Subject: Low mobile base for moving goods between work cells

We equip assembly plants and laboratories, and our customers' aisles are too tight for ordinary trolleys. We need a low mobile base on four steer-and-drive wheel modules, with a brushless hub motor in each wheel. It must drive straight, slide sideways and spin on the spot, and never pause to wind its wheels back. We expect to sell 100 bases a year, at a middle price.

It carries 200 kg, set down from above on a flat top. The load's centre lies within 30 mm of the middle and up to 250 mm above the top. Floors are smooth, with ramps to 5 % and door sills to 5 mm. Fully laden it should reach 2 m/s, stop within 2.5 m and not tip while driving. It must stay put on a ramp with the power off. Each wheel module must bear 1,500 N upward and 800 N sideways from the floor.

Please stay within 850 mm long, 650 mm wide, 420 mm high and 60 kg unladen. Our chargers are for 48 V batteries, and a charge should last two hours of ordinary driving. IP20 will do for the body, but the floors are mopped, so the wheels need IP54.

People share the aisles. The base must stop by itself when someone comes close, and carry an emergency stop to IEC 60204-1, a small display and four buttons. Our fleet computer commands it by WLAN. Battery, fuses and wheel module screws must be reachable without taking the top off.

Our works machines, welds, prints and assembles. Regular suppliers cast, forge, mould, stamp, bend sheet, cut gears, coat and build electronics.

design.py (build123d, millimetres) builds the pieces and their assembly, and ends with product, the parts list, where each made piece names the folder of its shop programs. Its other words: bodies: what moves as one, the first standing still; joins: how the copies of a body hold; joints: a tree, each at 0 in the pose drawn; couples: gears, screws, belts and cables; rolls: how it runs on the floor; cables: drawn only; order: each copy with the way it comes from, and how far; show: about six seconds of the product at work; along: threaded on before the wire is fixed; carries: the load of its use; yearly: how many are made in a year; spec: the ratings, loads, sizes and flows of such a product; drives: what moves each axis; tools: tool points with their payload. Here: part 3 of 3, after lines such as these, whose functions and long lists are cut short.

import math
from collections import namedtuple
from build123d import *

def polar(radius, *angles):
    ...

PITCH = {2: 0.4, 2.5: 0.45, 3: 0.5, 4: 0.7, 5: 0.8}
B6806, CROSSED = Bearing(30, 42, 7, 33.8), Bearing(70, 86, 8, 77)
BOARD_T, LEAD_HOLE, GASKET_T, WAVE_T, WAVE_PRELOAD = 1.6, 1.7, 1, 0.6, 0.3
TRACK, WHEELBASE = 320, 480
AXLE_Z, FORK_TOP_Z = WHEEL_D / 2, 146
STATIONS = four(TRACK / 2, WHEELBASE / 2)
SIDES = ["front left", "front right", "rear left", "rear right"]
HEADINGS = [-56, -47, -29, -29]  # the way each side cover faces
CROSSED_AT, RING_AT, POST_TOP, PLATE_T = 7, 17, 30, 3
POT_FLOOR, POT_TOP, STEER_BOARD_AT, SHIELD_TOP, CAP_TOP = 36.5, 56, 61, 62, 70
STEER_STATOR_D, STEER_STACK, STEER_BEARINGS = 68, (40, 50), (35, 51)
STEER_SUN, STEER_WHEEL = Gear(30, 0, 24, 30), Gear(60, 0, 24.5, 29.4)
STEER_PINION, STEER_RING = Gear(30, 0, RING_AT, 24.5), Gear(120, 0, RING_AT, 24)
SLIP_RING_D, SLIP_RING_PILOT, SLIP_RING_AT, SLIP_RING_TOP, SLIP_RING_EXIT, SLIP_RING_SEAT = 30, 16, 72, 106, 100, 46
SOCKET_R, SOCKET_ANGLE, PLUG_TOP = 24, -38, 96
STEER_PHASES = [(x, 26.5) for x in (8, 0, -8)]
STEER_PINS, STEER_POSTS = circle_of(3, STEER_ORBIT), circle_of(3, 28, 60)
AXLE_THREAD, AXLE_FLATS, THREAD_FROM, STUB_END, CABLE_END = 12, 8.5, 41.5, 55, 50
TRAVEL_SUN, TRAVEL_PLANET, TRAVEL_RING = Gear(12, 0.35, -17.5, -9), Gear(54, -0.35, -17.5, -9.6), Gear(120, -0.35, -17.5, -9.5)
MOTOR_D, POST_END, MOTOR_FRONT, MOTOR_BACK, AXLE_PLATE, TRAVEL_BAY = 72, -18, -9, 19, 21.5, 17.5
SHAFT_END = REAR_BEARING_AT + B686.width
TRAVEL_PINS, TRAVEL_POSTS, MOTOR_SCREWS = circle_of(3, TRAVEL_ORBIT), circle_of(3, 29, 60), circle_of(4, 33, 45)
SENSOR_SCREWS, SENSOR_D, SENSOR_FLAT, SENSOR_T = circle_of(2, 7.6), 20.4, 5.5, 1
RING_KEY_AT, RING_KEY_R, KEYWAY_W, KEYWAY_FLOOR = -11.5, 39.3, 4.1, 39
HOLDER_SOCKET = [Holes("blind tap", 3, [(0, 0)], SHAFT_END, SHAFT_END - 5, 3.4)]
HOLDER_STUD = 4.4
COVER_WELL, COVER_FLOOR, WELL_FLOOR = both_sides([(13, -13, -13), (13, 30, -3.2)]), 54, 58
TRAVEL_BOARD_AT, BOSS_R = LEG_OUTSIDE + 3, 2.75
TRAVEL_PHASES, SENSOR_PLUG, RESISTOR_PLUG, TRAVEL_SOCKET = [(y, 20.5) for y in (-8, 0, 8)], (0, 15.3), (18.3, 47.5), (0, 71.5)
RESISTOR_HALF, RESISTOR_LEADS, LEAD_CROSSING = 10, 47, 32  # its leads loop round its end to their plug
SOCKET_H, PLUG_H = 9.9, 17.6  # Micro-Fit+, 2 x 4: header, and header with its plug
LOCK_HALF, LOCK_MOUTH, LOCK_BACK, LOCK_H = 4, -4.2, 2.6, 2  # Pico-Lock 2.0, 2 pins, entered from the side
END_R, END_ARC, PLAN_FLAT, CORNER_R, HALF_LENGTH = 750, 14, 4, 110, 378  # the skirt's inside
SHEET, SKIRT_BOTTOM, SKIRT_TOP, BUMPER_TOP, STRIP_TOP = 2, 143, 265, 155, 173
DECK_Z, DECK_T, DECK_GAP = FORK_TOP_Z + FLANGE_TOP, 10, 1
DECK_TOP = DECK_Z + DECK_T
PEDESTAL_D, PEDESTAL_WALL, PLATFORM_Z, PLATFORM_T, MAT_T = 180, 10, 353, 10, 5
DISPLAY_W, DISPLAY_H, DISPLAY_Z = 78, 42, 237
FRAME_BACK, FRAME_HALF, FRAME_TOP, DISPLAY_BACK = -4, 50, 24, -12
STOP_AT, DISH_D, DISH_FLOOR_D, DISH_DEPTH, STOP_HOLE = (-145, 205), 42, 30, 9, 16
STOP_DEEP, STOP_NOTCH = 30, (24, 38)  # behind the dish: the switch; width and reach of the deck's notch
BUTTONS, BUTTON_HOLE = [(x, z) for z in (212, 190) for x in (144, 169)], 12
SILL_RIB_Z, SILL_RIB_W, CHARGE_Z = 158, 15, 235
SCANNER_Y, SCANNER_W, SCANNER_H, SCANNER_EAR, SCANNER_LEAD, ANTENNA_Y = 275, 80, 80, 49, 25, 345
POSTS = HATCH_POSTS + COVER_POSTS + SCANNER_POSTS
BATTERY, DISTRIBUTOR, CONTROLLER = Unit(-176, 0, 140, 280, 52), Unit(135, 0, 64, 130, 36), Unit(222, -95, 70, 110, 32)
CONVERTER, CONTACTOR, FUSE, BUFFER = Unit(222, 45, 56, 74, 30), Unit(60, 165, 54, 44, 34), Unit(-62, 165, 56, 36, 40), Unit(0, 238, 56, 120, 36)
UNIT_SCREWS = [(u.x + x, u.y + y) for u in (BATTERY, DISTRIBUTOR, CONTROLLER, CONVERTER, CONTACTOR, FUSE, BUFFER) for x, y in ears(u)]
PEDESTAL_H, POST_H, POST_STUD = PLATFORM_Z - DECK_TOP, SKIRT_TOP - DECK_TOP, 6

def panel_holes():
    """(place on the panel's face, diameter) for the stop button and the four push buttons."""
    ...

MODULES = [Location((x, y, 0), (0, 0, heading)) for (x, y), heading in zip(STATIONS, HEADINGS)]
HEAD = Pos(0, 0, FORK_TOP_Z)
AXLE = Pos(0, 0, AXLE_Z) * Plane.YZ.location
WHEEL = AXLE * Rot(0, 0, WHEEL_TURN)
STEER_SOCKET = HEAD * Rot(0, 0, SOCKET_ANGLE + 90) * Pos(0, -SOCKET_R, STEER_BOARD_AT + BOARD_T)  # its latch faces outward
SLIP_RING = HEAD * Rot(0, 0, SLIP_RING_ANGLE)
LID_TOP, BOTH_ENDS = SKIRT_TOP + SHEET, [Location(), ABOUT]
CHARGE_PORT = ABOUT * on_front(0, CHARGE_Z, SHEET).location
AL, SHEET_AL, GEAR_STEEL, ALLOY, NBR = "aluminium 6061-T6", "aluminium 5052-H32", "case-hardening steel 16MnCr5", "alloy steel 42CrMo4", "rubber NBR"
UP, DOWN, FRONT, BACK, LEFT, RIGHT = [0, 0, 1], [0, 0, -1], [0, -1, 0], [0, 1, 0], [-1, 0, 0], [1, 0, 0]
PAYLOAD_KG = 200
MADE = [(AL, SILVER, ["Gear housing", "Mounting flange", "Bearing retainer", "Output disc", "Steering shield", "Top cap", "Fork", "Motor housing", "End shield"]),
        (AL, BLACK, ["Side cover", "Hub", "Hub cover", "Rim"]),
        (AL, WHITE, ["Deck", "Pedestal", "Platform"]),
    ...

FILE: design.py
SCREWS = {"Platform screw": "ISO10642 M5x20", "Lid screw": "ISO7380 M4x12", "Block screw": "TAPPING 3.5x16", "Unit screw": "ISO4762 M4x8", "Mounting screw": "ISO4762 M5x25",
          "Flange screw": "ISO10642 M3x14", "Retainer screw": "ISO10642 M3x20", "Carrier screw": "ISO10642 M3x8", "Steering driver screw": "ISO4762 M2x5",
          "Cap screw": "ISO4762 M3x20", "Fork screw": "ISO4762 M5x22", "Travel driver screw": "ISO4762 M2x5", "Cover screw": "ISO4762 M3x20", "Resistor screw": "ISO4762 M2x5",
          "Sensor screw": "ISO4762 M2x4", "Motor screw": "ISO4762 M3x8", "Gear axle screw": "ISO4762 M4x10", "Rim screw": "ISO7380 M4x12", "Slip ring screw": "ISO4762 M3x6"}
BRIGHT_SCREWS = {"Hub screw": "ISO4762 M3x8", "Pedestal screw": "ISO10642 M5x20"}


def bought(name, finish, grams, material=None, **more):
    return {"bought": name, "finish": finish, "grams": grams, **({"material": material} if material else {}), **more}


def thread(male, d, pitch, start, end):
    return {"male": male, "d": d, "pitch": pitch, "from": [0, 0, start], "to": [0, 0, end]}


def rings(name, kind, grams):
    return {f"{name} outer": bought(kind, "steel", round(0.65 * grams, 1)), f"{name} inner": bought(kind, "steel", round(0.35 * grams, 1))}


STEER_MOTOR = "frameless brushless servo motor 68 x 10, 48 V 195 W, 0.75 N m rated, 1.7 N m peak, 3000 rpm"
TRAVEL_MOTOR = "frameless brushless servo motor 60 x 18, 48 V 294 W, 1 N m rated, 3 N m peak, 3300 rpm"
SLIP_RING_UNIT = "slip ring 30 x 34 with leads, 60 V, two ways of 25 A and four of 2 A, 350 rpm"
pieces = {
    **{name: {"folder": name.lower().replace(" ", "_"), "material": material, "finish": finish} for material, finish, names in MADE for name in names},
    **{name: {"bought": kind, "finish": "blackened steel"} for name, kind in SCREWS.items()},
    **{name: {"bought": kind, "finish": "zinc steel"} for name, kind in BRIGHT_SCREWS.items()},
    **rings("Output bearing", "crossed roller bearing RA7008UU 70 x 86 x 8, sealed", 100),
    **rings("Steering bearing", "ball bearing 6704-2RS C3 20 x 27 x 4", 6),
    **rings("Wheel bearing", "ball bearing 6806-2RS 30 x 42 x 7", 25),
    **rings("Front bearing", "ball bearing 6800-2RS C3 10 x 19 x 5", 5.5),
    **rings("Rear bearing", "BEARING 686", 2.7),
    "Steering stator": bought(STEER_MOTOR, "copper", 175), "Steering rotor": bought(STEER_MOTOR, "steel", 42),
    "Travel stator": bought(TRAVEL_MOTOR, "copper", 240), "Travel rotor": bought(TRAVEL_MOTOR, "steel", 75),
    "Slip ring": bought(SLIP_RING_UNIT, "dark grey plastic", 35, "PC"), "Slip ring rotor": bought(SLIP_RING_UNIT, "black plastic", 20, "PC"),
    "Fork dowel": {"bought": "ISO2338 4x24"}, "Ring gear pin": {"bought": "ISO2338 4x8"}, "Mounting dowel": {"bought": "ISO2338 4x10"}, "Pedestal dowel": {"bought": "ISO2338 4x12"},
    "Steering planet pin": bought("hardened ground pin 6 h6 x 24, 60 HRC", "steel", 5.3),
    "Travel planet pin": bought("hardened ground pin 6 h6 x 14, 60 HRC", "steel", 3.1),
    "Steering needle bearing": bought("drawn cup needle bearing HK0612 6 x 10 x 12", "steel", 3),
    "Travel needle bearing": bought("drawn cup needle bearing HK0607 6 x 10 x 7", "steel", 1.8),
    "Steering thrust washer": bought("hardened thrust washer 6.2 x 14 x 0.5", "steel", 0.5),
    "Travel thrust washer": bought("hardened thrust washer 6.2 x 14 x 0.5", "steel", 0.5),
    "Steering wave washer": bought("bearing preload wave washer 23.4 x 26.6 x 0.3", "blackened steel", 0.3, "spring steel", flexible=True),
    "Travel wave washer": bought("bearing preload wave washer 10 x 12.7 x 0.2", "blackened steel", 0.1, "spring steel", flexible=True),
    "Rotor encoder ring": bought("axial magnetic encoder ring 35 x 41, 60 poles of 2 mm, on a steel hub 20", "blackened steel", 8),
    "Output encoder ring": bought("axial magnetic nonius ring 11 x 29 x 1.7 on a steel back, 32 and 31 pole pairs of 1.28 mm poles", "blackened steel", 5),
    "Encoder magnet": {"bought": "MAGNET 6x2.5"},
    "Axle nut": {"bought": "ISO4035 M12x1"}, "Axle washer": bought("wedge-lock washer pair for M12, 13 x 19.5 x 2", "zinc steel", 2.5),
    "Hub O-ring": {"bought": "ORING 80x1.5", "material": NBR},
    "Shaft seal": bought("radial lip seal G 17 x 23 x 3, NBR", "black rubber", 1.3, NBR),
    "Lead grommet": bought("silicone sleeve grommet 2 x 3.5 x 5", "black rubber", 0.1, "silicone"),
    "Thermal pad": bought("self-adhesive thermal gap pad 26 x 14 x 3.5, 3 W/mK", "#8fa6c4 rubber", 3.5, "silicone"),
    "Braking resistor": bought("flat metal-clad braking resistor 10 ohm 50 W, ten times that for 2 s, with leads", "aluminium", 8),
    "Resistor socket": bought("Pico-Lock 2.0 header 205338-0002, 6.5 A a pin", "black plastic", 0.2, "PA6"),
    "Resistor plug": bought("Pico-Lock 2.0 plug, 2 pins", "black plastic", 0.1, "PA6"),
    "Steering socket": bought("Micro-Fit+ header, 2 x 4 pins, 13 A a pin", "black plastic", 1.5, "PA6"),
    "Travel socket": bought("Micro-Fit+ header, 2 x 4 pins, 13 A a pin", "black plastic", 1.5, "PA6"),
    "Steering plug": bought("Micro-Fit+ plug, 8 pins, overmoulded on its cable", "black plastic", 5, "PA6"),
    "Travel plug": bought("Micro-Fit+ plug, 8 pins", "black plastic", 2, "PA6"),
    "Battery": bought("lithium battery pack 48 V 12 Ah, 80 A and 150 A for 10 s, in a hard case with protection board, thermistor, keyed plugs and a fused charging port",
                      "#27496d plastic", 3300),
    "Main fuse": bought("fuse 80 V 100 A in a covered holder", "black plastic", 90),
    "Buffer": bought("supercapacitor buffer module 58 V 1.1 F, 100 A for 2 s, with charge limiter and a fused 5 A port", "dark grey paint", 330),
    "Contactor": bought("DC contactor 100 A, coil 24 V 3 W with suppressor", "black plastic", 190),
    "Converter": bought("DC converter 48 V to 24 V 100 W with remote on input", "aluminium", 220),
    "Distributor": bought("power and CAN distribution box 80 V 150 A with 4700 uF and precharge, four ports fused at 25 A and four at 15 A", "dark grey plastic", 380),
    "Controller": bought("CANopen motion controller 24 V 10 W with WLAN, and a safety relay with three inputs and a delayed output", "dark grey paint", 330),
    "Scanner": bought("safety laser scanner 24 V 6 W, 270 degrees, 3 m protective field", "dark grey plastic", 600),
    "Antenna": bought("WLAN puck antenna with an M16 stud and its lead", "black plastic", 25, threads=[thread(True, STOP_HOLE, 1, 0, -10)]),
    "Antenna nut": bought("panel nut M16 x 1", "black plastic", 1, threads=[thread(False, STOP_HOLE, 1, 0, 3)]),
    "Post": bought("hexagon spacer M4 x 60, 8 across flats, male and female, steel", "zinc steel", 25, threads=[thread(True, 4, 0.7, 0, -POST_STUD), thread(False, 4, 0.7, POST_H, POST_H - 12)]),
    "Bumper": bought("ribbed self-adhesive rubber bumper strip 12 x 4.5", "#b9b9b9 rubber", 60, "rubber EPDM"),
    "Display": bought("3 inch serial display 80 x 44 x 13.5, 24 V 1 W, with its bonding tape", "#b4b6b9 plastic", 45),
    "Stop button": bought("emergency stop button 16 mm, two break contacts under a terminal cover, 24 V 3 A", "#eeeeee plastic", 16, threads=[thread(True, STOP_HOLE, 1, 0, -10)]),
    "Stop button nut": bought("panel nut M16 x 1", "black plastic", 1, threads=[thread(False, STOP_HOLE, 1, 0, 3)]),
    "Charging socket": bought("keyed charging socket 16 mm, shrouded contacts, 60 V 10 A", "black plastic", 9, threads=[thread(True, STOP_HOLE, 1, 0, -10)]),
    "Charging socket nut": bought("panel nut M16 x 1", "black plastic", 1, threads=[thread(False, STOP_HOLE, 1, 0, 3)]),
    "Push button": bought("push button 12 mm, 24 V 2 A", "stainless steel", 8, threads=[thread(True, BUTTON_HOLE, 0.75, 0, -10)]),
    "Push button nut": bought("panel nut M12 x 0.75", "nickel", 1.3, threads=[thread(False, BUTTON_HOLE, 0.75, 0, 2)]),
}
pieces["Magnet holder"]["threads"] = [thread(True, 3, PITCH[3], SHAFT_END, SHAFT_END - HOLDER_STUD)]
pieces["Travel shaft"]["threads"] = [thread(False, 3, PITCH[3], SHAFT_END, HOLDER_SOCKET[0].bottom)]


def put(copies, way=None, travel=0, **more):
    return {"put": [copies] if isinstance(copies, str) else copies, **({"from": list(way), "travel": travel} if way else {}), **more}


def group(name, *steps):
    return {"group": name, "steps": list(steps)}


def numbered(name, count):
    return [f"{name}-{k + 1}" for k in range(count)]


def spot(frame, *point):
    return list((frame * Pos(*point)).position)


def heading(frame, *way):
    return list(((frame * Pos(*way)).position - frame.position).normalized())


def cable(d, colour, *runs):
    """Each run is a body, a frame on it, and the (point, direction) pairs that the cable passes there."""
    return {"d": d, "finish": f"{colour} rubber", "through": [[body, spot(frame, *p), heading(frame, *way)] for body, frame, points in runs for p, way in points]}


def port(unit, side, across, high, leaving=True):
    """A terminal on one side of an electrical unit."""
    x, y, _ = side
    at = unit.x + x * unit.wide / 2 + abs(y) * across, unit.y + y * unit.long / 2 + abs(x) * across, DECK_TOP + high
    return at, side if leaving else (-x, -y, 0)

def wheel_module(k):
    """What the product's lists hold for one module."""
    side, place, (x, y) = SIDES[k], MODULES[k], STATIONS[k]
    head, axle, wheel_frame = place * HEAD, place * AXLE, place * WHEEL
    out, back = heading(axle, *UP), heading(axle, *DOWN)
    some = lambda name, count: [f"{name}-{k * count + n + 1}" for n in range(count)]
    one = lambda name: some(name, 1)[0]
    ones = lambda *names: [one(name) for name in names]
    fork, wheel, steer, travel = (f"{side} {name}" for name in ("fork", "wheel", "steering", "travel"))
    steer_rotor, travel_rotor = f"{steer} rotor", f"{travel} rotor"
    steer_planets, travel_planets = ([f"{joint} planet {n}" for n in (1, 2, 3)] for joint in (steer, travel))
    pinions, big_planets, steer_needles = some("Steering pinion", 3), some("Steering planet", 3), some("Steering needle bearing", 3)
    hub_planets, hub_needles = some("Travel planet", 3), some("Travel needle bearing", 3)
    steer_washers, hub_washers = some("Steering thrust washer", 6), some("Travel thrust washer", 6)
    steer_inner, steer_outer = some("Steering bearing inner", 2), some("Steering bearing outer", 2)
    wheel_inner, wheel_outer, seals = some("Wheel bearing inner", 2), some("Wheel bearing outer", 2), some("Shaft seal", 2)
    ring_pins, plates, washers, nuts = (some(name, 2) for name in ("Ring gear pin", "Torque plate", "Axle washer", "Axle nut"))

    bodies = {
        fork: [*ones("Fork", "Output disc", "Output bearing inner", "Carrier", "Carrier plate", "Cable tube", "Output encoder ring", "Fork dowel", "Slot seal", "Thermal pad",
                     "Travel driver", "Travel socket", "Travel plug", "Cover gasket", "Side cover", "Braking resistor", "Motor housing", "Travel stator", "Front bearing outer",
                     "Rear bearing outer", "Travel wave washer", "End shield", "Sensor board", "Cable axle", "Gear axle", "Slip ring rotor", "Resistor socket", "Resistor plug"),
               *some("Carrier screw", 3), *some("Steering planet pin", 3), *some("Fork screw", 6), *some("Travel driver screw", 4), *some("Cover screw", 4),
               *some("Resistor screw", 2), *some("Sensor screw", 2), *some("Motor screw", 4), *some("Gear axle screw", 3), *some("Travel planet pin", 3),
               *steer_washers, *hub_washers, *plates, *washers, *nuts, *wheel_inner],
        wheel: [*ones("Hub", "Hub cover", "Hub O-ring", "Travel ring gear", "Rim", "Tread"), *some("Hub screw", 6), *some("Rim screw", 6), *ring_pins, *wheel_outer, *seals],
        steer_rotor: [*ones("Steering shaft", "Steering sun", "Steering rotor", "Rotor encoder ring"), *steer_inner],
        travel_rotor: ones("Travel shaft", "Travel sun", "Travel rotor", "Front bearing inner", "Rear bearing inner", "Magnet holder", "Encoder magnet"),
        **{name: list(copies) for name, *copies in zip(steer_planets, pinions, big_planets, steer_needles)},
        **{name: list(copies) for name, *copies in zip(travel_planets, hub_planets, hub_needles)}}

    hinge = lambda name, on, moves, at, axis, **more: {"name": name, "type": "hinge", "on": on, "moves": moves, "at": at, "axis": axis, **more}
    # The steering turns without end, so a module has no dead sector, at whatever heading it is bolted in.
    joints = [hinge(steer, "base", fork, spot(head, 0, 0, CROSSED_AT + CROSSED.width / 2), UP),
              hinge(travel, fork, wheel, spot(axle, 0, 0, 0), out),
              hinge(steer_rotor, "base", steer_rotor, spot(head, 0, 0, sum(STEER_STACK) / 2), UP),
              hinge(travel_rotor, fork, travel_rotor, spot(axle, 0, 0, 0), out),
              *(hinge(name, fork, name, spot(head, *p, STEER_PINION.top), UP) for name, p in zip(steer_planets, STEER_PINS)),
              *(hinge(name, fork, name, spot(axle, *p, RING_KEY_AT), out) for name, p in zip(travel_planets, TRAVEL_PINS))]

    mesh = lambda follows, drive, ratio, *between: {"follows": follows, "drive": drive, "ratio": ratio, "between": list(between)}
    couples = [*(mesh(name, steer, -STEER_RING.teeth / STEER_PINION.teeth, pinion, one("Steering ring gear")) for name, pinion in zip(steer_planets, pinions)),
               mesh(steer_rotor, steer, 1 + STEER_WHEEL.teeth / STEER_SUN.teeth * STEER_RING.teeth / STEER_PINION.teeth, one("Steering sun"), big_planets[0]),
               *(mesh(name, travel, TRAVEL_RING.teeth / TRAVEL_PLANET.teeth, planet, one("Travel ring gear")) for name, planet in zip(travel_planets, hub_planets)),
               mesh(travel_rotor, travel_planets[0], -TRAVEL_PLANET.teeth / TRAVEL_SUN.teeth, one("Travel sun"), hub_planets[0])]

    # The magnet holder and all the module's screws go in with medium threadlocker. The axle nuts are tightened to 25 N m.
    seats = {"Carrier": [*ones("Output bearing inner", "Cable tube", "Fork dowel"), *some("Steering planet pin", 3)],
             "Steering shaft": [one("Steering sun"), *steer_inner], "Mounting flange": ones("Mounting dowel"), "Steering socket": ones("Steering plug"), "Travel socket": ones("Travel plug"),
             "Travel shaft": ones("Travel sun", "Front bearing inner", "Rear bearing inner"), "Cable axle": ones("End shield"),
             "Steering shield": some("Lead grommet", 3), "Resistor socket": ones("Resistor plug"),
             "Gear axle": some("Travel planet pin", 3), "Hub": [one("Travel ring gear"), *ring_pins, wheel_outer[1], seals[1]], "Hub cover": [wheel_outer[0], seals[0]]}
    bonds = [("Steering stator", "Mounting flange"), ("Steering rotor", "Steering shaft"), ("Rotor encoder ring", "Steering shaft"), ("Output encoder ring", "Cable tube"),
             ("Travel stator", "Motor housing"), ("Travel rotor", "Travel shaft"), ("Encoder magnet", "Magnet holder"), ("Thermal pad", "Fork"),
             ("Slot seal", "Fork"), ("Front bearing outer", "Motor housing")]
    joins = [*([copy, one(seat), "press"] for seat, copies in seats.items() for copy in copies),
             *([a, b, "press"] for a, b in [*zip(big_planets, pinions), *zip(steer_needles, pinions), *zip(hub_needles, hub_planets)]),
             *([*ones(*pair), "glue"] for pair in bonds), [steer_outer[0], one("Mounting flange"), "glue"], [*ones("Tread", "Rim"), "overmould"],
             *([*ones(f"{name} socket", f"{board} driver"), "solder"] for name, board in (("Steering", "Steering"), ("Travel", "Travel"), ("Resistor", "Travel")))]

    built = lambda name, *steps: group(f"{side} {name}", *steps)
    fit = lambda name, *how: put(f"@{side} {name}", *how)
    order = [
        built("hub rotor", put(one("Travel shaft")), put(one("Travel sun"), back, 15), put(one("Travel rotor"), out, 25),
              put(ones("Front bearing inner", "Front bearing outer"), back, 20), put(ones("Rear bearing inner", "Rear bearing outer"), out, 15),
              put(one("Magnet holder"), out, 12), put(one("Encoder magnet"), out, 8)),
        built("sensor end", put(one("End shield")), put(one("Sensor board"), out, 10), put(some("Sensor screw", 2), out, 12), put(one("Cable axle"), out, 15),
              put(one("Travel wave washer"), back, 12)),
        *(built(f"hub planet {n}", put(hub_planets[n]), put(hub_needles[n], out, 12)) for n in range(3)),
        built("gear end", put(one("Gear axle")), put(some("Travel planet pin", 3), out, 10), put(hub_washers[:3], out, 15),
              *(fit(f"hub planet {n}", out, 15) for n in range(3)), put(hub_washers[3:], out, 8)),
        built("hub motor", put(one("Motor housing")), put(one("Travel stator"), out, 30), fit("hub rotor", out, 45), fit("sensor end", out, 20),
              put(some("Motor screw", 4), out, 12), fit("gear end", back, 20), put(some("Gear axle screw", 3), back, 15)),
        built("hub lid", put(one("Hub cover")), put([wheel_inner[0], wheel_outer[0]], back, 20), put(seals[0], out, 8), put(one("Hub O-ring"), back, 8)),
        built("tyre", put(one("Rim")), put(one("Tread"), in_place="poured")),  # injected onto the rim in a mould
        built("wheel unit", put(one("Hub")), *(put(pin, heading(wheel_frame, way, 0, 0), 20) for pin, way in zip(ring_pins, (1, -1))),
              put(one("Travel ring gear"), out, 45),  # over the pins, into the warmed hub
              put([wheel_inner[1], wheel_outer[1]], out, 55), put(seals[1], back, 8), fit("hub motor", out, 80), fit("hub lid", out, 40),
              put(some("Hub screw", 6), out, 15), fit("tyre", back, 75), put(some("Rim screw", 6), out, 20)),
        built("hollow rotor", put(one("Steering shaft")), put(one("Steering sun"), DOWN, 20), put(one("Steering rotor"), UP, 25),
              put([steer_inner[0], steer_outer[0]], DOWN, 20), put([steer_inner[1], steer_outer[1]], UP, 12)),
        built("steering motor", put(one("Mounting flange")), put(one("Steering stator"), UP, 25), fit("hollow rotor", UP, 40), put(one("Steering wave washer"), UP, 8),
              put(one("Steering shield"), UP, 12), put(some("Lead grommet", 3), UP, 12), put(one("Rotor encoder ring"), UP, 12), put(one("Flange gasket"), DOWN, 25),
              put(one("Mounting dowel"), UP, 10)),
        built("output", put(one("Carrier")), put(one("Cable tube"), UP, 25), put(some("Steering planet pin", 3), UP, 25), put(one("Fork dowel"), DOWN, 12),
              put(ones("Output bearing inner", "Output bearing outer"), DOWN, 30)),
        # A jig lines up one tooth of wheel and pinion while they are pressed together.
        *(built(f"stepped planet {n}", put(pinions[n]), put(big_planets[n], UP, 10), put(steer_needles[n], UP, 16)) for n in range(3)),
        built("steering board", put(one("Steering driver")), put(one("Steering socket"), UP, 8)),
        # The slip ring's lead is threaded through tube and fork before its contacts go into the plug.
        built("travel board", put(one("Travel driver")), put(one("Travel socket"), back, 8), put(one("Travel plug"), back, 12), put(one("Resistor socket"), out, 8)),
        built("cover", put(one("Side cover")), put(one("Braking resistor"), back, 20), put(some("Resistor screw", 2), back, 20)),
        built("module", put(one("Gear housing")), fit("output", DOWN, 65), put(one("Steering ring gear"), UP, 55), put(one("Bearing retainer"), DOWN, 20),
              put(some("Retainer screw", 6), DOWN, 25), put(steer_washers[:3], UP, 30), *(fit(f"stepped planet {n}", UP, 55) for n in range(3)),
              put(steer_washers[3:], UP, 20), put(one("Carrier plate"), UP, 40), put(some("Carrier screw", 3), UP, 20), fit("steering motor", UP, 50),
              put(some("Flange screw", 2), UP, 20), put(one("Output encoder ring"), UP, 12), fit("steering board", UP, 12), put(some("Steering driver screw", 3), UP, 12),
              put(one("Top cap"), UP, 20), put(some("Cap screw", 4), UP, 25), put(ones("Slip ring", "Slip ring rotor"), UP, 15), put(some("Slip ring screw", 2), UP, 40),
              put(one("Output disc"), DOWN, 22), put(one("Fork"), DOWN, 15), put(some("Fork screw", 6), DOWN, 120), fit("wheel unit", DOWN, 95),
              *(put(copy, way, 20) for pair in (plates, washers, nuts) for copy, way in zip(pair, (out, back))), put(one("Slot seal"), DOWN, 20),
              put(one("Thermal pad"), out, 15), fit("travel board", out, 25), put(some("Travel driver screw", 4), out, 12), put(one("Cover gasket"), out, 15),
              put(one("Resistor plug"), path=[[0, 0, -5.5], [12 * v for v in out]]), fit("cover", out, 20), put(some("Cover screw", 4), out, 30))]

    near, lane, inward = (1 if y > 0 else -1), (8 if x > 0 else -24), (-1 if x > 0 else 1)
    colours = ("yellow", "green", "blue")
    plug = spot(place * STEER_SOCKET, 0, 0, PLUG_TOP - STEER_BOARD_AT - BOARD_T)
    outlet = spot(place * SLIP_RING, inward * SLIP_RING_D / 2, 0, SLIP_RING_EXIT)

    def to_distributor(start, way, high, bend, across):
        """Round a bend from the module's top, and down to its port."""
        end = port(DISTRIBUTOR, (0, near, 0), across, 24, leaving=False)
        gate = Vector(end[0][0], end[0][1] + near * 45, high)
        aim, turn = gate + Vector(0, near * 55, 0), Vector(*start[:2], high) + Vector(*way[:2]) * bend
        on = (aim - turn).normalized()
        over = [(start, way), (tuple(turn + on * bend), tuple(on))]
        return "base", Location(), over + ([(tuple(aim - on * 45), tuple(on))] if x < 0 else []) + [((gate.X, gate.Y, high - 8), (0, -near, -0.3)), end]

    def resistor_lead(side):
        """Long enough to be plugged in with the cover held clear."""
        high, lane, across = COVER_FLOOR - 3, RESISTOR_PLUG[0] + side, LEAD_CROSSING - side
        return cable(1.2, "white", (fork, axle, [((-RESISTOR_HALF, RESISTOR_LEADS + side, high), LEFT), ((-lane, (RESISTOR_LEADS + LEAD_CROSSING) / 2, high), FRONT),
                                                 ((-RESISTOR_HALF, across, high), RIGHT), ((RESISTOR_HALF, across, high), RIGHT),
                                                 ((lane, RESISTOR_PLUG[1] + LOCK_MOUTH - 1.5, TRAVEL_BOARD_AT + BOARD_T + LOCK_H / 2), BACK)]))

    cables = [
        cable(6, "black", (fork, place, [((TRAVEL_BOARD_AT - PLUG_H, 0, AXLE_Z + TRAVEL_SOCKET[1]), (-1, 0, 0)), ((20, 0, AXLE_Z + TRAVEL_SOCKET[1]), (-1, 0, 0))]),
              (fork, head, [((0, 0, 11), UP), ((0, 0, CAP_TOP), UP)])),
        cable(6, "black", to_distributor(outlet, heading(place * SLIP_RING, inward, 0, 0), outlet[2], 31, lane)),
        cable(5, "black", to_distributor(plug, UP, 259, 17, lane + 14)),
        *(cable(1.6, colour, ("base", head, [((*p, STEER_STACK[1] + 3), UP), ((*p, STEER_BOARD_AT), UP)])) for p, colour in zip(STEER_PHASES, colours)),
        *(cable(1.6, colour, (fork, axle, [((u / 4.5, 18.7, 16.8), (0, -1, 0)), ((u / 4.5, 10.8, 18.9), (0, -1, 1)), ((u / 4.5, 3.2, 26.3), (0, -1, 1)),
                                           ((u / 4.7, 1.2, 31), UP), ((u / 4.7, 1.2, CABLE_END), UP), ((u / 3, 7.5, 56.5), (u / 25, 1, 0)),
                                           ((u / 1.3, v - 6, 56.5), (u / 25, 1, 0)), ((u, v, 50.5), DOWN), ((u, v, TRAVEL_BOARD_AT + BOARD_T), DOWN)]))
          for (u, v), colour in zip(TRAVEL_PHASES, colours)),
        cable(1.8, "grey", (fork, axle, [((0, -1.3, MOTOR_BACK + SENSOR_T), UP), ((0, -1.3, CABLE_END - 1), UP), ((0, 4.7, 54.7), (0, 1, 0)),
                                         ((0, SENSOR_PLUG[1] - 6, 54.7), (0, 1, 0)), ((*SENSOR_PLUG, 48.7), DOWN), ((*SENSOR_PLUG, TRAVEL_BOARD_AT + BOARD_T), DOWN)])),
        resistor_lead(-1), resistor_lead(1)]

    return {"bodies": bodies, "joints": joints, "couples": couples, "joins": joins, "order": order, "cables": cables,
            "drives": [{"joint": steer, "by": ones("Steering stator", "Steering rotor"), "rated": 6, "peak": 13.5, "speed": 1980, "brake": False},
                       {"joint": travel, "by": ones("Travel stator", "Travel rotor"), "rated": 9, "peak": 27, "speed": 1980, "brake": False}],
            "wheels": [[travel, one("Tread")]],
            "mounting": [fit("module", DOWN, 75), put(some("Mounting screw", 6), UP, 30), put(one("Steering plug"), UP, 15)]}


modules = [wheel_module(k) for k in range(len(MODULES))]


def gathered(key):
    return [item for module in modules for item in module[key]]


SKIRTS, BUTTON_COPIES = ["Front skirt-1", "Rear skirt-1"], ["Stop button-1", *numbered("Push button", 4)]
BUTTON_NUTS = ["Stop button nut-1", *numbered("Push button nut", 4)]
LID_SCREWS = numbered("Lid screw", len(POSTS))
base_joins = [["Platform mat-1", "Platform-1", "glue"], ["Control panel-1", SKIRTS[0], "glue"], ["Display frame-1", SKIRTS[0], "glue"], ["Display-1", "Display frame-1", "glue"],
              *([dowel, "Pedestal-1", "press"] for dowel in numbered("Pedestal dowel", 2)), *([f"Hatch-{k}", f"Service cover-{k}", "glue"] for k in (1, 2)),
              *([skirt, "Lid-1", "weld"] for skirt in SKIRTS), ["Sill-1", SKIRTS[0], "weld"], ["Sill rib-1", "Sill-1", "weld"], ["Sill rib-1", SKIRTS[0], "weld"],
              ["End strip-1", "Sill-1", "glue"], ["End strip-2", SKIRTS[1], "glue"],
              *([copy, SKIRTS[k], "glue"] for k in (0, 1) for copy in (f"Bumper-{k + 1}", f"Corner strip-{2 * k + 1}", f"Corner strip-{2 * k + 2}"))]
base_order = [
    group("panel", put("Control panel-1"),
          *(step for (place, _), button, nut in zip(panel_holes(), BUTTON_COPIES, BUTTON_NUTS) for step in (put(button, place.z_dir, 45), put(nut, -place.z_dir, 30)))),
    group("hood", put("Lid-1"), put(SKIRTS[0], DOWN, 20), put(SKIRTS[1], DOWN, 20), put("Sill-1", DOWN, 40), put("Sill rib-1", DOWN, 30),
          put("Charging socket-1", BACK, 30), put("Charging socket nut-1", FRONT, 25), put("Display frame-1", BACK, 20), put("@panel", BACK, 60), put("Display-1", BACK, 20),
          put("Antenna-1", UP, 15), put("Antenna nut-1", DOWN, 15), put("End strip-1", FRONT, 20), put("End strip-2", BACK, 20),
          *(put(strip, (x, y, 0), 20) for strip, (x, y) in zip(numbered("Corner strip", 4), ((1, -1), (-1, -1), (-1, 1), (1, 1)))),
          put("Bumper-1", FRONT, 320), put("Bumper-2", BACK, 320)),
    group("column", put("Pedestal-1"), put(numbered("Pedestal dowel", 2), DOWN, 12)),
    *(group(f"service lid {k}", put(f"Service cover-{k}"), put(f"Hatch-{k}", UP, 10)) for k in (1, 2)),
    put("Deck-1"), put("@column", UP, 20), put(numbered("Pedestal screw", 6), DOWN, 25), *gathered("mounting"),
    put(["Battery-1", "Main fuse-1", "Buffer-1", "Contactor-1", "Converter-1", "Distributor-1", "Controller-1"], UP, 160), put(numbered("Unit screw", len(UNIT_SCREWS)), UP, 70),
    put(numbered("Post", len(POSTS)), UP, 70), put("@hood", UP, 230), put(numbered("Scanner", 2), UP, 15), put(LID_SCREWS[-4:], UP, 90),
    # The leads of hood and scanners are plugged in through the lid's two openings, before their covers go on.
    put("@service lid 1", RIGHT, 280), put("@service lid 2", LEFT, 280), put(LID_SCREWS[:-4], UP, 20),
    put(numbered("Side block", 2), DOWN, 80), put(numbered("Block screw", 4)[:2], LEFT, 30), put(numbered("Block screw", 4)[2:], RIGHT, 30),
    put("Platform-1", UP, 20), put(numbered("Platform screw", 6), UP, 25), put("Platform mat-1", UP, 10)]


def lead(d, colour, *points):
    return cable(d, colour, ("base", Location(), points))


def to_controller(d, lane, high, *start):
    """From the front panel round the right front module."""
    x, z = CONTROLLER.x + lane, DECK_TOP + high
    return lead(d, "grey", *start, ((x - 35, -312, z), RIGHT), ((x, -277, z), BACK), port(CONTROLLER, FRONT, lane, high, False))


def button_lead(k):
    place, lower = panel_holes()[1 + k][0], BUTTONS[k][1] < DECK_Z
    way_up = [(tuple(place.from_local_coords((0, 9, -27))), UP)] * lower
    return to_controller(2.5, 2 + 4 * k, 9 + 4 * k, (tuple(place.offset(-18).origin), tuple(-place.z_dir)), *way_up)


def coil_lead(colour, high):
    z = DECK_TOP + high
    return lead(2, colour, port(CONTROLLER, LEFT, -5, high), ((112, -100, z), LEFT), ((97, -85, z), BACK), ((97, 90, z), BACK), port(CONTACTOR, FRONT, 18, high, False))


def from_lid(d, y, under, high, lane, end):
    """Down from a part on the lid, round the outside of the right module at that end, and to the controller."""
    near, x, bend = math.copysign(1, y), CONTROLLER.x + lane, under - high
    along = (0, -near, 0)
    return lead(d, "grey", ((0, y, under), DOWN), ((bend, y, high), RIGHT), ((x - abs(y) + 245, y, high), RIGHT), ((x, near * 245, high), along),
                ((x, CONTROLLER.y + near * (CONTROLLER.long / 2 + 50), high), along), port(CONTROLLER, (0, near, 0), lane, end, False))


stop_place, POWER_Z, HIGH_Z = panel_holes()[0][0], DECK_TOP + 10, DECK_TOP + 24
base_cables = [
    lead(8, "red", port(BATTERY, BACK, 60, 10), port(FUSE, LEFT, 0, 10, False)),
    lead(8, "red", port(FUSE, RIGHT, 0, 10), port(CONTACTOR, LEFT, 0, 10, False)),
    lead(8, "red", port(CONTACTOR, RIGHT, 0, 10), ((115, 137, POWER_Z), FRONT), port(DISTRIBUTOR, BACK, -20, 10, False)),
    lead(8, "black", port(BATTERY, FRONT, 60, 10), ((-91, -FUSE.y, POWER_Z), RIGHT), ((90, -FUSE.y, POWER_Z), RIGHT), ((115, -140, POWER_Z), BACK),
         port(DISTRIBUTOR, FRONT, -20, 10, False)),
    lead(5, "red", port(BUFFER, RIGHT, -33, 10), port(CONTACTOR, BACK, -14, 10, False)),
    lead(5, "black", port(BUFFER, RIGHT, -23, 29), ((68, 215, HIGH_Z + 5), RIGHT), ((93, 190, HIGH_Z + 5), FRONT), ((93, 135, HIGH_Z + 5), FRONT), ((85, 78, HIGH_Z + 5), FRONT),
         port(DISTRIBUTOR, LEFT, 60, 29, False)),
    lead(5, "black", port(BUFFER, RIGHT, -13, 20), ((75, 225, HIGH_Z - 4), RIGHT), ((125, 185, HIGH_Z - 4), (1, -1, 0)), ((200, 135, HIGH_Z - 4), (2, -1, 0)),
         port(CONVERTER, BACK, 0, 20, False)),
    lead(5, "black", (spot(CHARGE_PORT, 0, 0, -16), FRONT), ((-25, 339, CHARGE_Z), LEFT), ((-81, 283, CHARGE_Z), FRONT), ((-81, 225, CHARGE_Z), FRONT),
         ((-131, 165, CHARGE_Z), FRONT), port(BATTERY, BACK, 45, CHARGE_Z - DECK_TOP, False)),
    lead(5, "black", port(CONVERTER, FRONT, 14, 15), port(CONTROLLER, BACK, 14, 15, False)),
    lead(6, "violet", port(CONTROLLER, LEFT, 43, 15), port(DISTRIBUTOR, RIGHT, CONTROLLER.y + 43, 15, False)),
    coil_lead("red", 20), coil_lead("blue", 17),
    to_controller(3.5, 19, 25, (tuple(stop_place.from_local_coords((0, 7, 4 - STOP_DEEP))), UP), ((-120, -318, DECK_TOP + 25), RIGHT), ((90, -312, DECK_TOP + 25), RIGHT)),
    to_controller(3.5, 24, 29, ((0, -HALF_LENGTH - DISPLAY_BACK, DISPLAY_Z), BACK), ((45, -330, DISPLAY_Z), RIGHT)),
    *(button_lead(k) for k in range(len(BUTTONS))),
    *(from_lid(5, way * (SCANNER_Y + SCANNER_LEAD), SKIRT_TOP - 1, 247, lane, 26) for way, lane in ((1, 16), (-1, -8))),
    from_lid(3, ANTENNA_Y, LID_TOP - 10, 246, 24, 26)]


def steering(*facing):
    """The steering angles that turn the side covers to face these ways."""
    return {f"{side} steering": to - start for side, start, to in zip(SIDES, HEADINGS, facing)}


CRAB, SPOT_TURN = -42, round(math.degrees(math.atan2(WHEELBASE, TRACK)))  # headings for driving slantwise and for turning on the spot
PARKED = 90 - SPOT_TURN  # each wheel points at the base's middle, so that it can neither roll nor turn
product = {
    "name": "Mobile base on four steer-and-drive hub wheel modules",
    "yearly": 100,
    "pieces": pieces,
    "bodies": {"base": ["Deck-1"], **{name: copies for module in modules for name, copies in module["bodies"].items()}},
    "joins": base_joins + gathered("joins"),
    "joints": gathered("joints"),
    "couples": gathered("couples"),
    "drives": gathered("drives"),
    "rolls": {"along": [*polar(1, CRAB - 90)[0], 0], "wheels": gathered("wheels")},  # it rolls whichever way the wheels are steered
    "tools": [{"on": "Platform mat-1", "at": [0, 0, PLATFORM_Z + PLATFORM_T + MAT_T], "payload_kg": PAYLOAD_KG}],
    "carries": [{"on": ["Platform-1"], "newtons": 10 * PAYLOAD_KG}],
    # IP20 is the steering units' and the base's; the wheels are IP54
    "spec": {"grams": 52000, "volts": 48, "watts": 4 * (294 + 195), "ip": 20,
             "loads": [{"on": "Tread-1", "newtons": 1500, "way": UP, "at": [*STATIONS[0], 0]},
                       {"on": "Tread-1", "newtons": 800, "way": heading(MODULES[0], *RIGHT), "at": [*STATIONS[0], 0]}]},
    # 48 V, 41 A rated and 136 A at the peak of all eight drives: battery, main fuse, contactor, distributor (red and black, 16 mm2); from there 22 A,
    #     fused at 25 A, to each travel driver and 12 A, fused at 15 A, to each steering driver. The buffer hangs between main fuse and contactor (red and black, 6 mm2).
    # 24 V, 4 A: the buffer's fused port, converter, controller; from there to the contactor's coil, the panel, the scanners, and through the distributor to the drivers' logic.
    #     The converter feeds no motor. One push button switches it on, through the controller. Charging: the socket in the rear skirt, to the battery's own port.
    # 12 V, 0.3 A and 3.3 V, 0.2 A: made on each driver, for its gates and for its processor; 5 V, 0.1 A on the steering driver, for its encoders.
    #     The drivers take 24 to 60 V. The chopper's threshold is a setting: 56 V on this battery, 64 V on a supply of 60 V.
    # Steering motor: steering driver, by three phase leads (PTFE, 1 mm2). Its cable (d 5) carries 48 V, 24 V, CAN and stop. Encoders: two chips under that driver; the
    #     output's is absolute, and nine times its angle starts the count of the rotor's.
    # Travel motor: travel driver, by three phase leads through the cable axle. Encoder: sensor board, by the grey lead beside them. Braking resistor: the driver's chopper,
    #     by two white leads; at 56 V it takes 314 W, the rated torque at top speed. That driver's cable (d 6, the same cores) ends on each side of the slip ring.
    # Stop button and both scanners: the controller's safety relay (grey leads). Commands come by WLAN, through the antenna. Buttons and display: the controller.
    # The modules have no holding brakes, so every stop ends parked (IEC 60204-1, stop category 1): when the stop line drops, each travel driver brakes by itself at
    #     1.5 m/s2, then each steering driver turns its wheel to PARKED, and after 2 s the relay's delayed output drops the contactor. The tyres then hold about 700 N.
    # If battery or main fuse drops out, the controller makes the same stop on the buffer, which holds 600 J between 42 and 26 V; it takes about 150 J.
    "cables": gathered("cables") + base_cables,
    "order": gathered("order") + base_order,
    "show": [{"move": steering(*[CRAB] * 4), "seconds": 0.4}, {"move": {"roll": 500}, "seconds": 1.4},
             {"move": steering(SPOT_TURN, -SPOT_TURN, -SPOT_TURN, SPOT_TURN), "seconds": 0.7}, {"move": steering(*[90] * 4), "seconds": 0.7},
             {"move": steering(*[-180] * 4), "seconds": 1.1}, {"move": steering(*[CRAB] * 4), "seconds": 0.7}, {"move": {"roll": 0}, "seconds": 1.4},
             {"move": steering(-PARKED, PARKED, PARKED, -PARKED), "seconds": 0.7}, {"move": steering(*HEADINGS), "seconds": 0.5}],
}
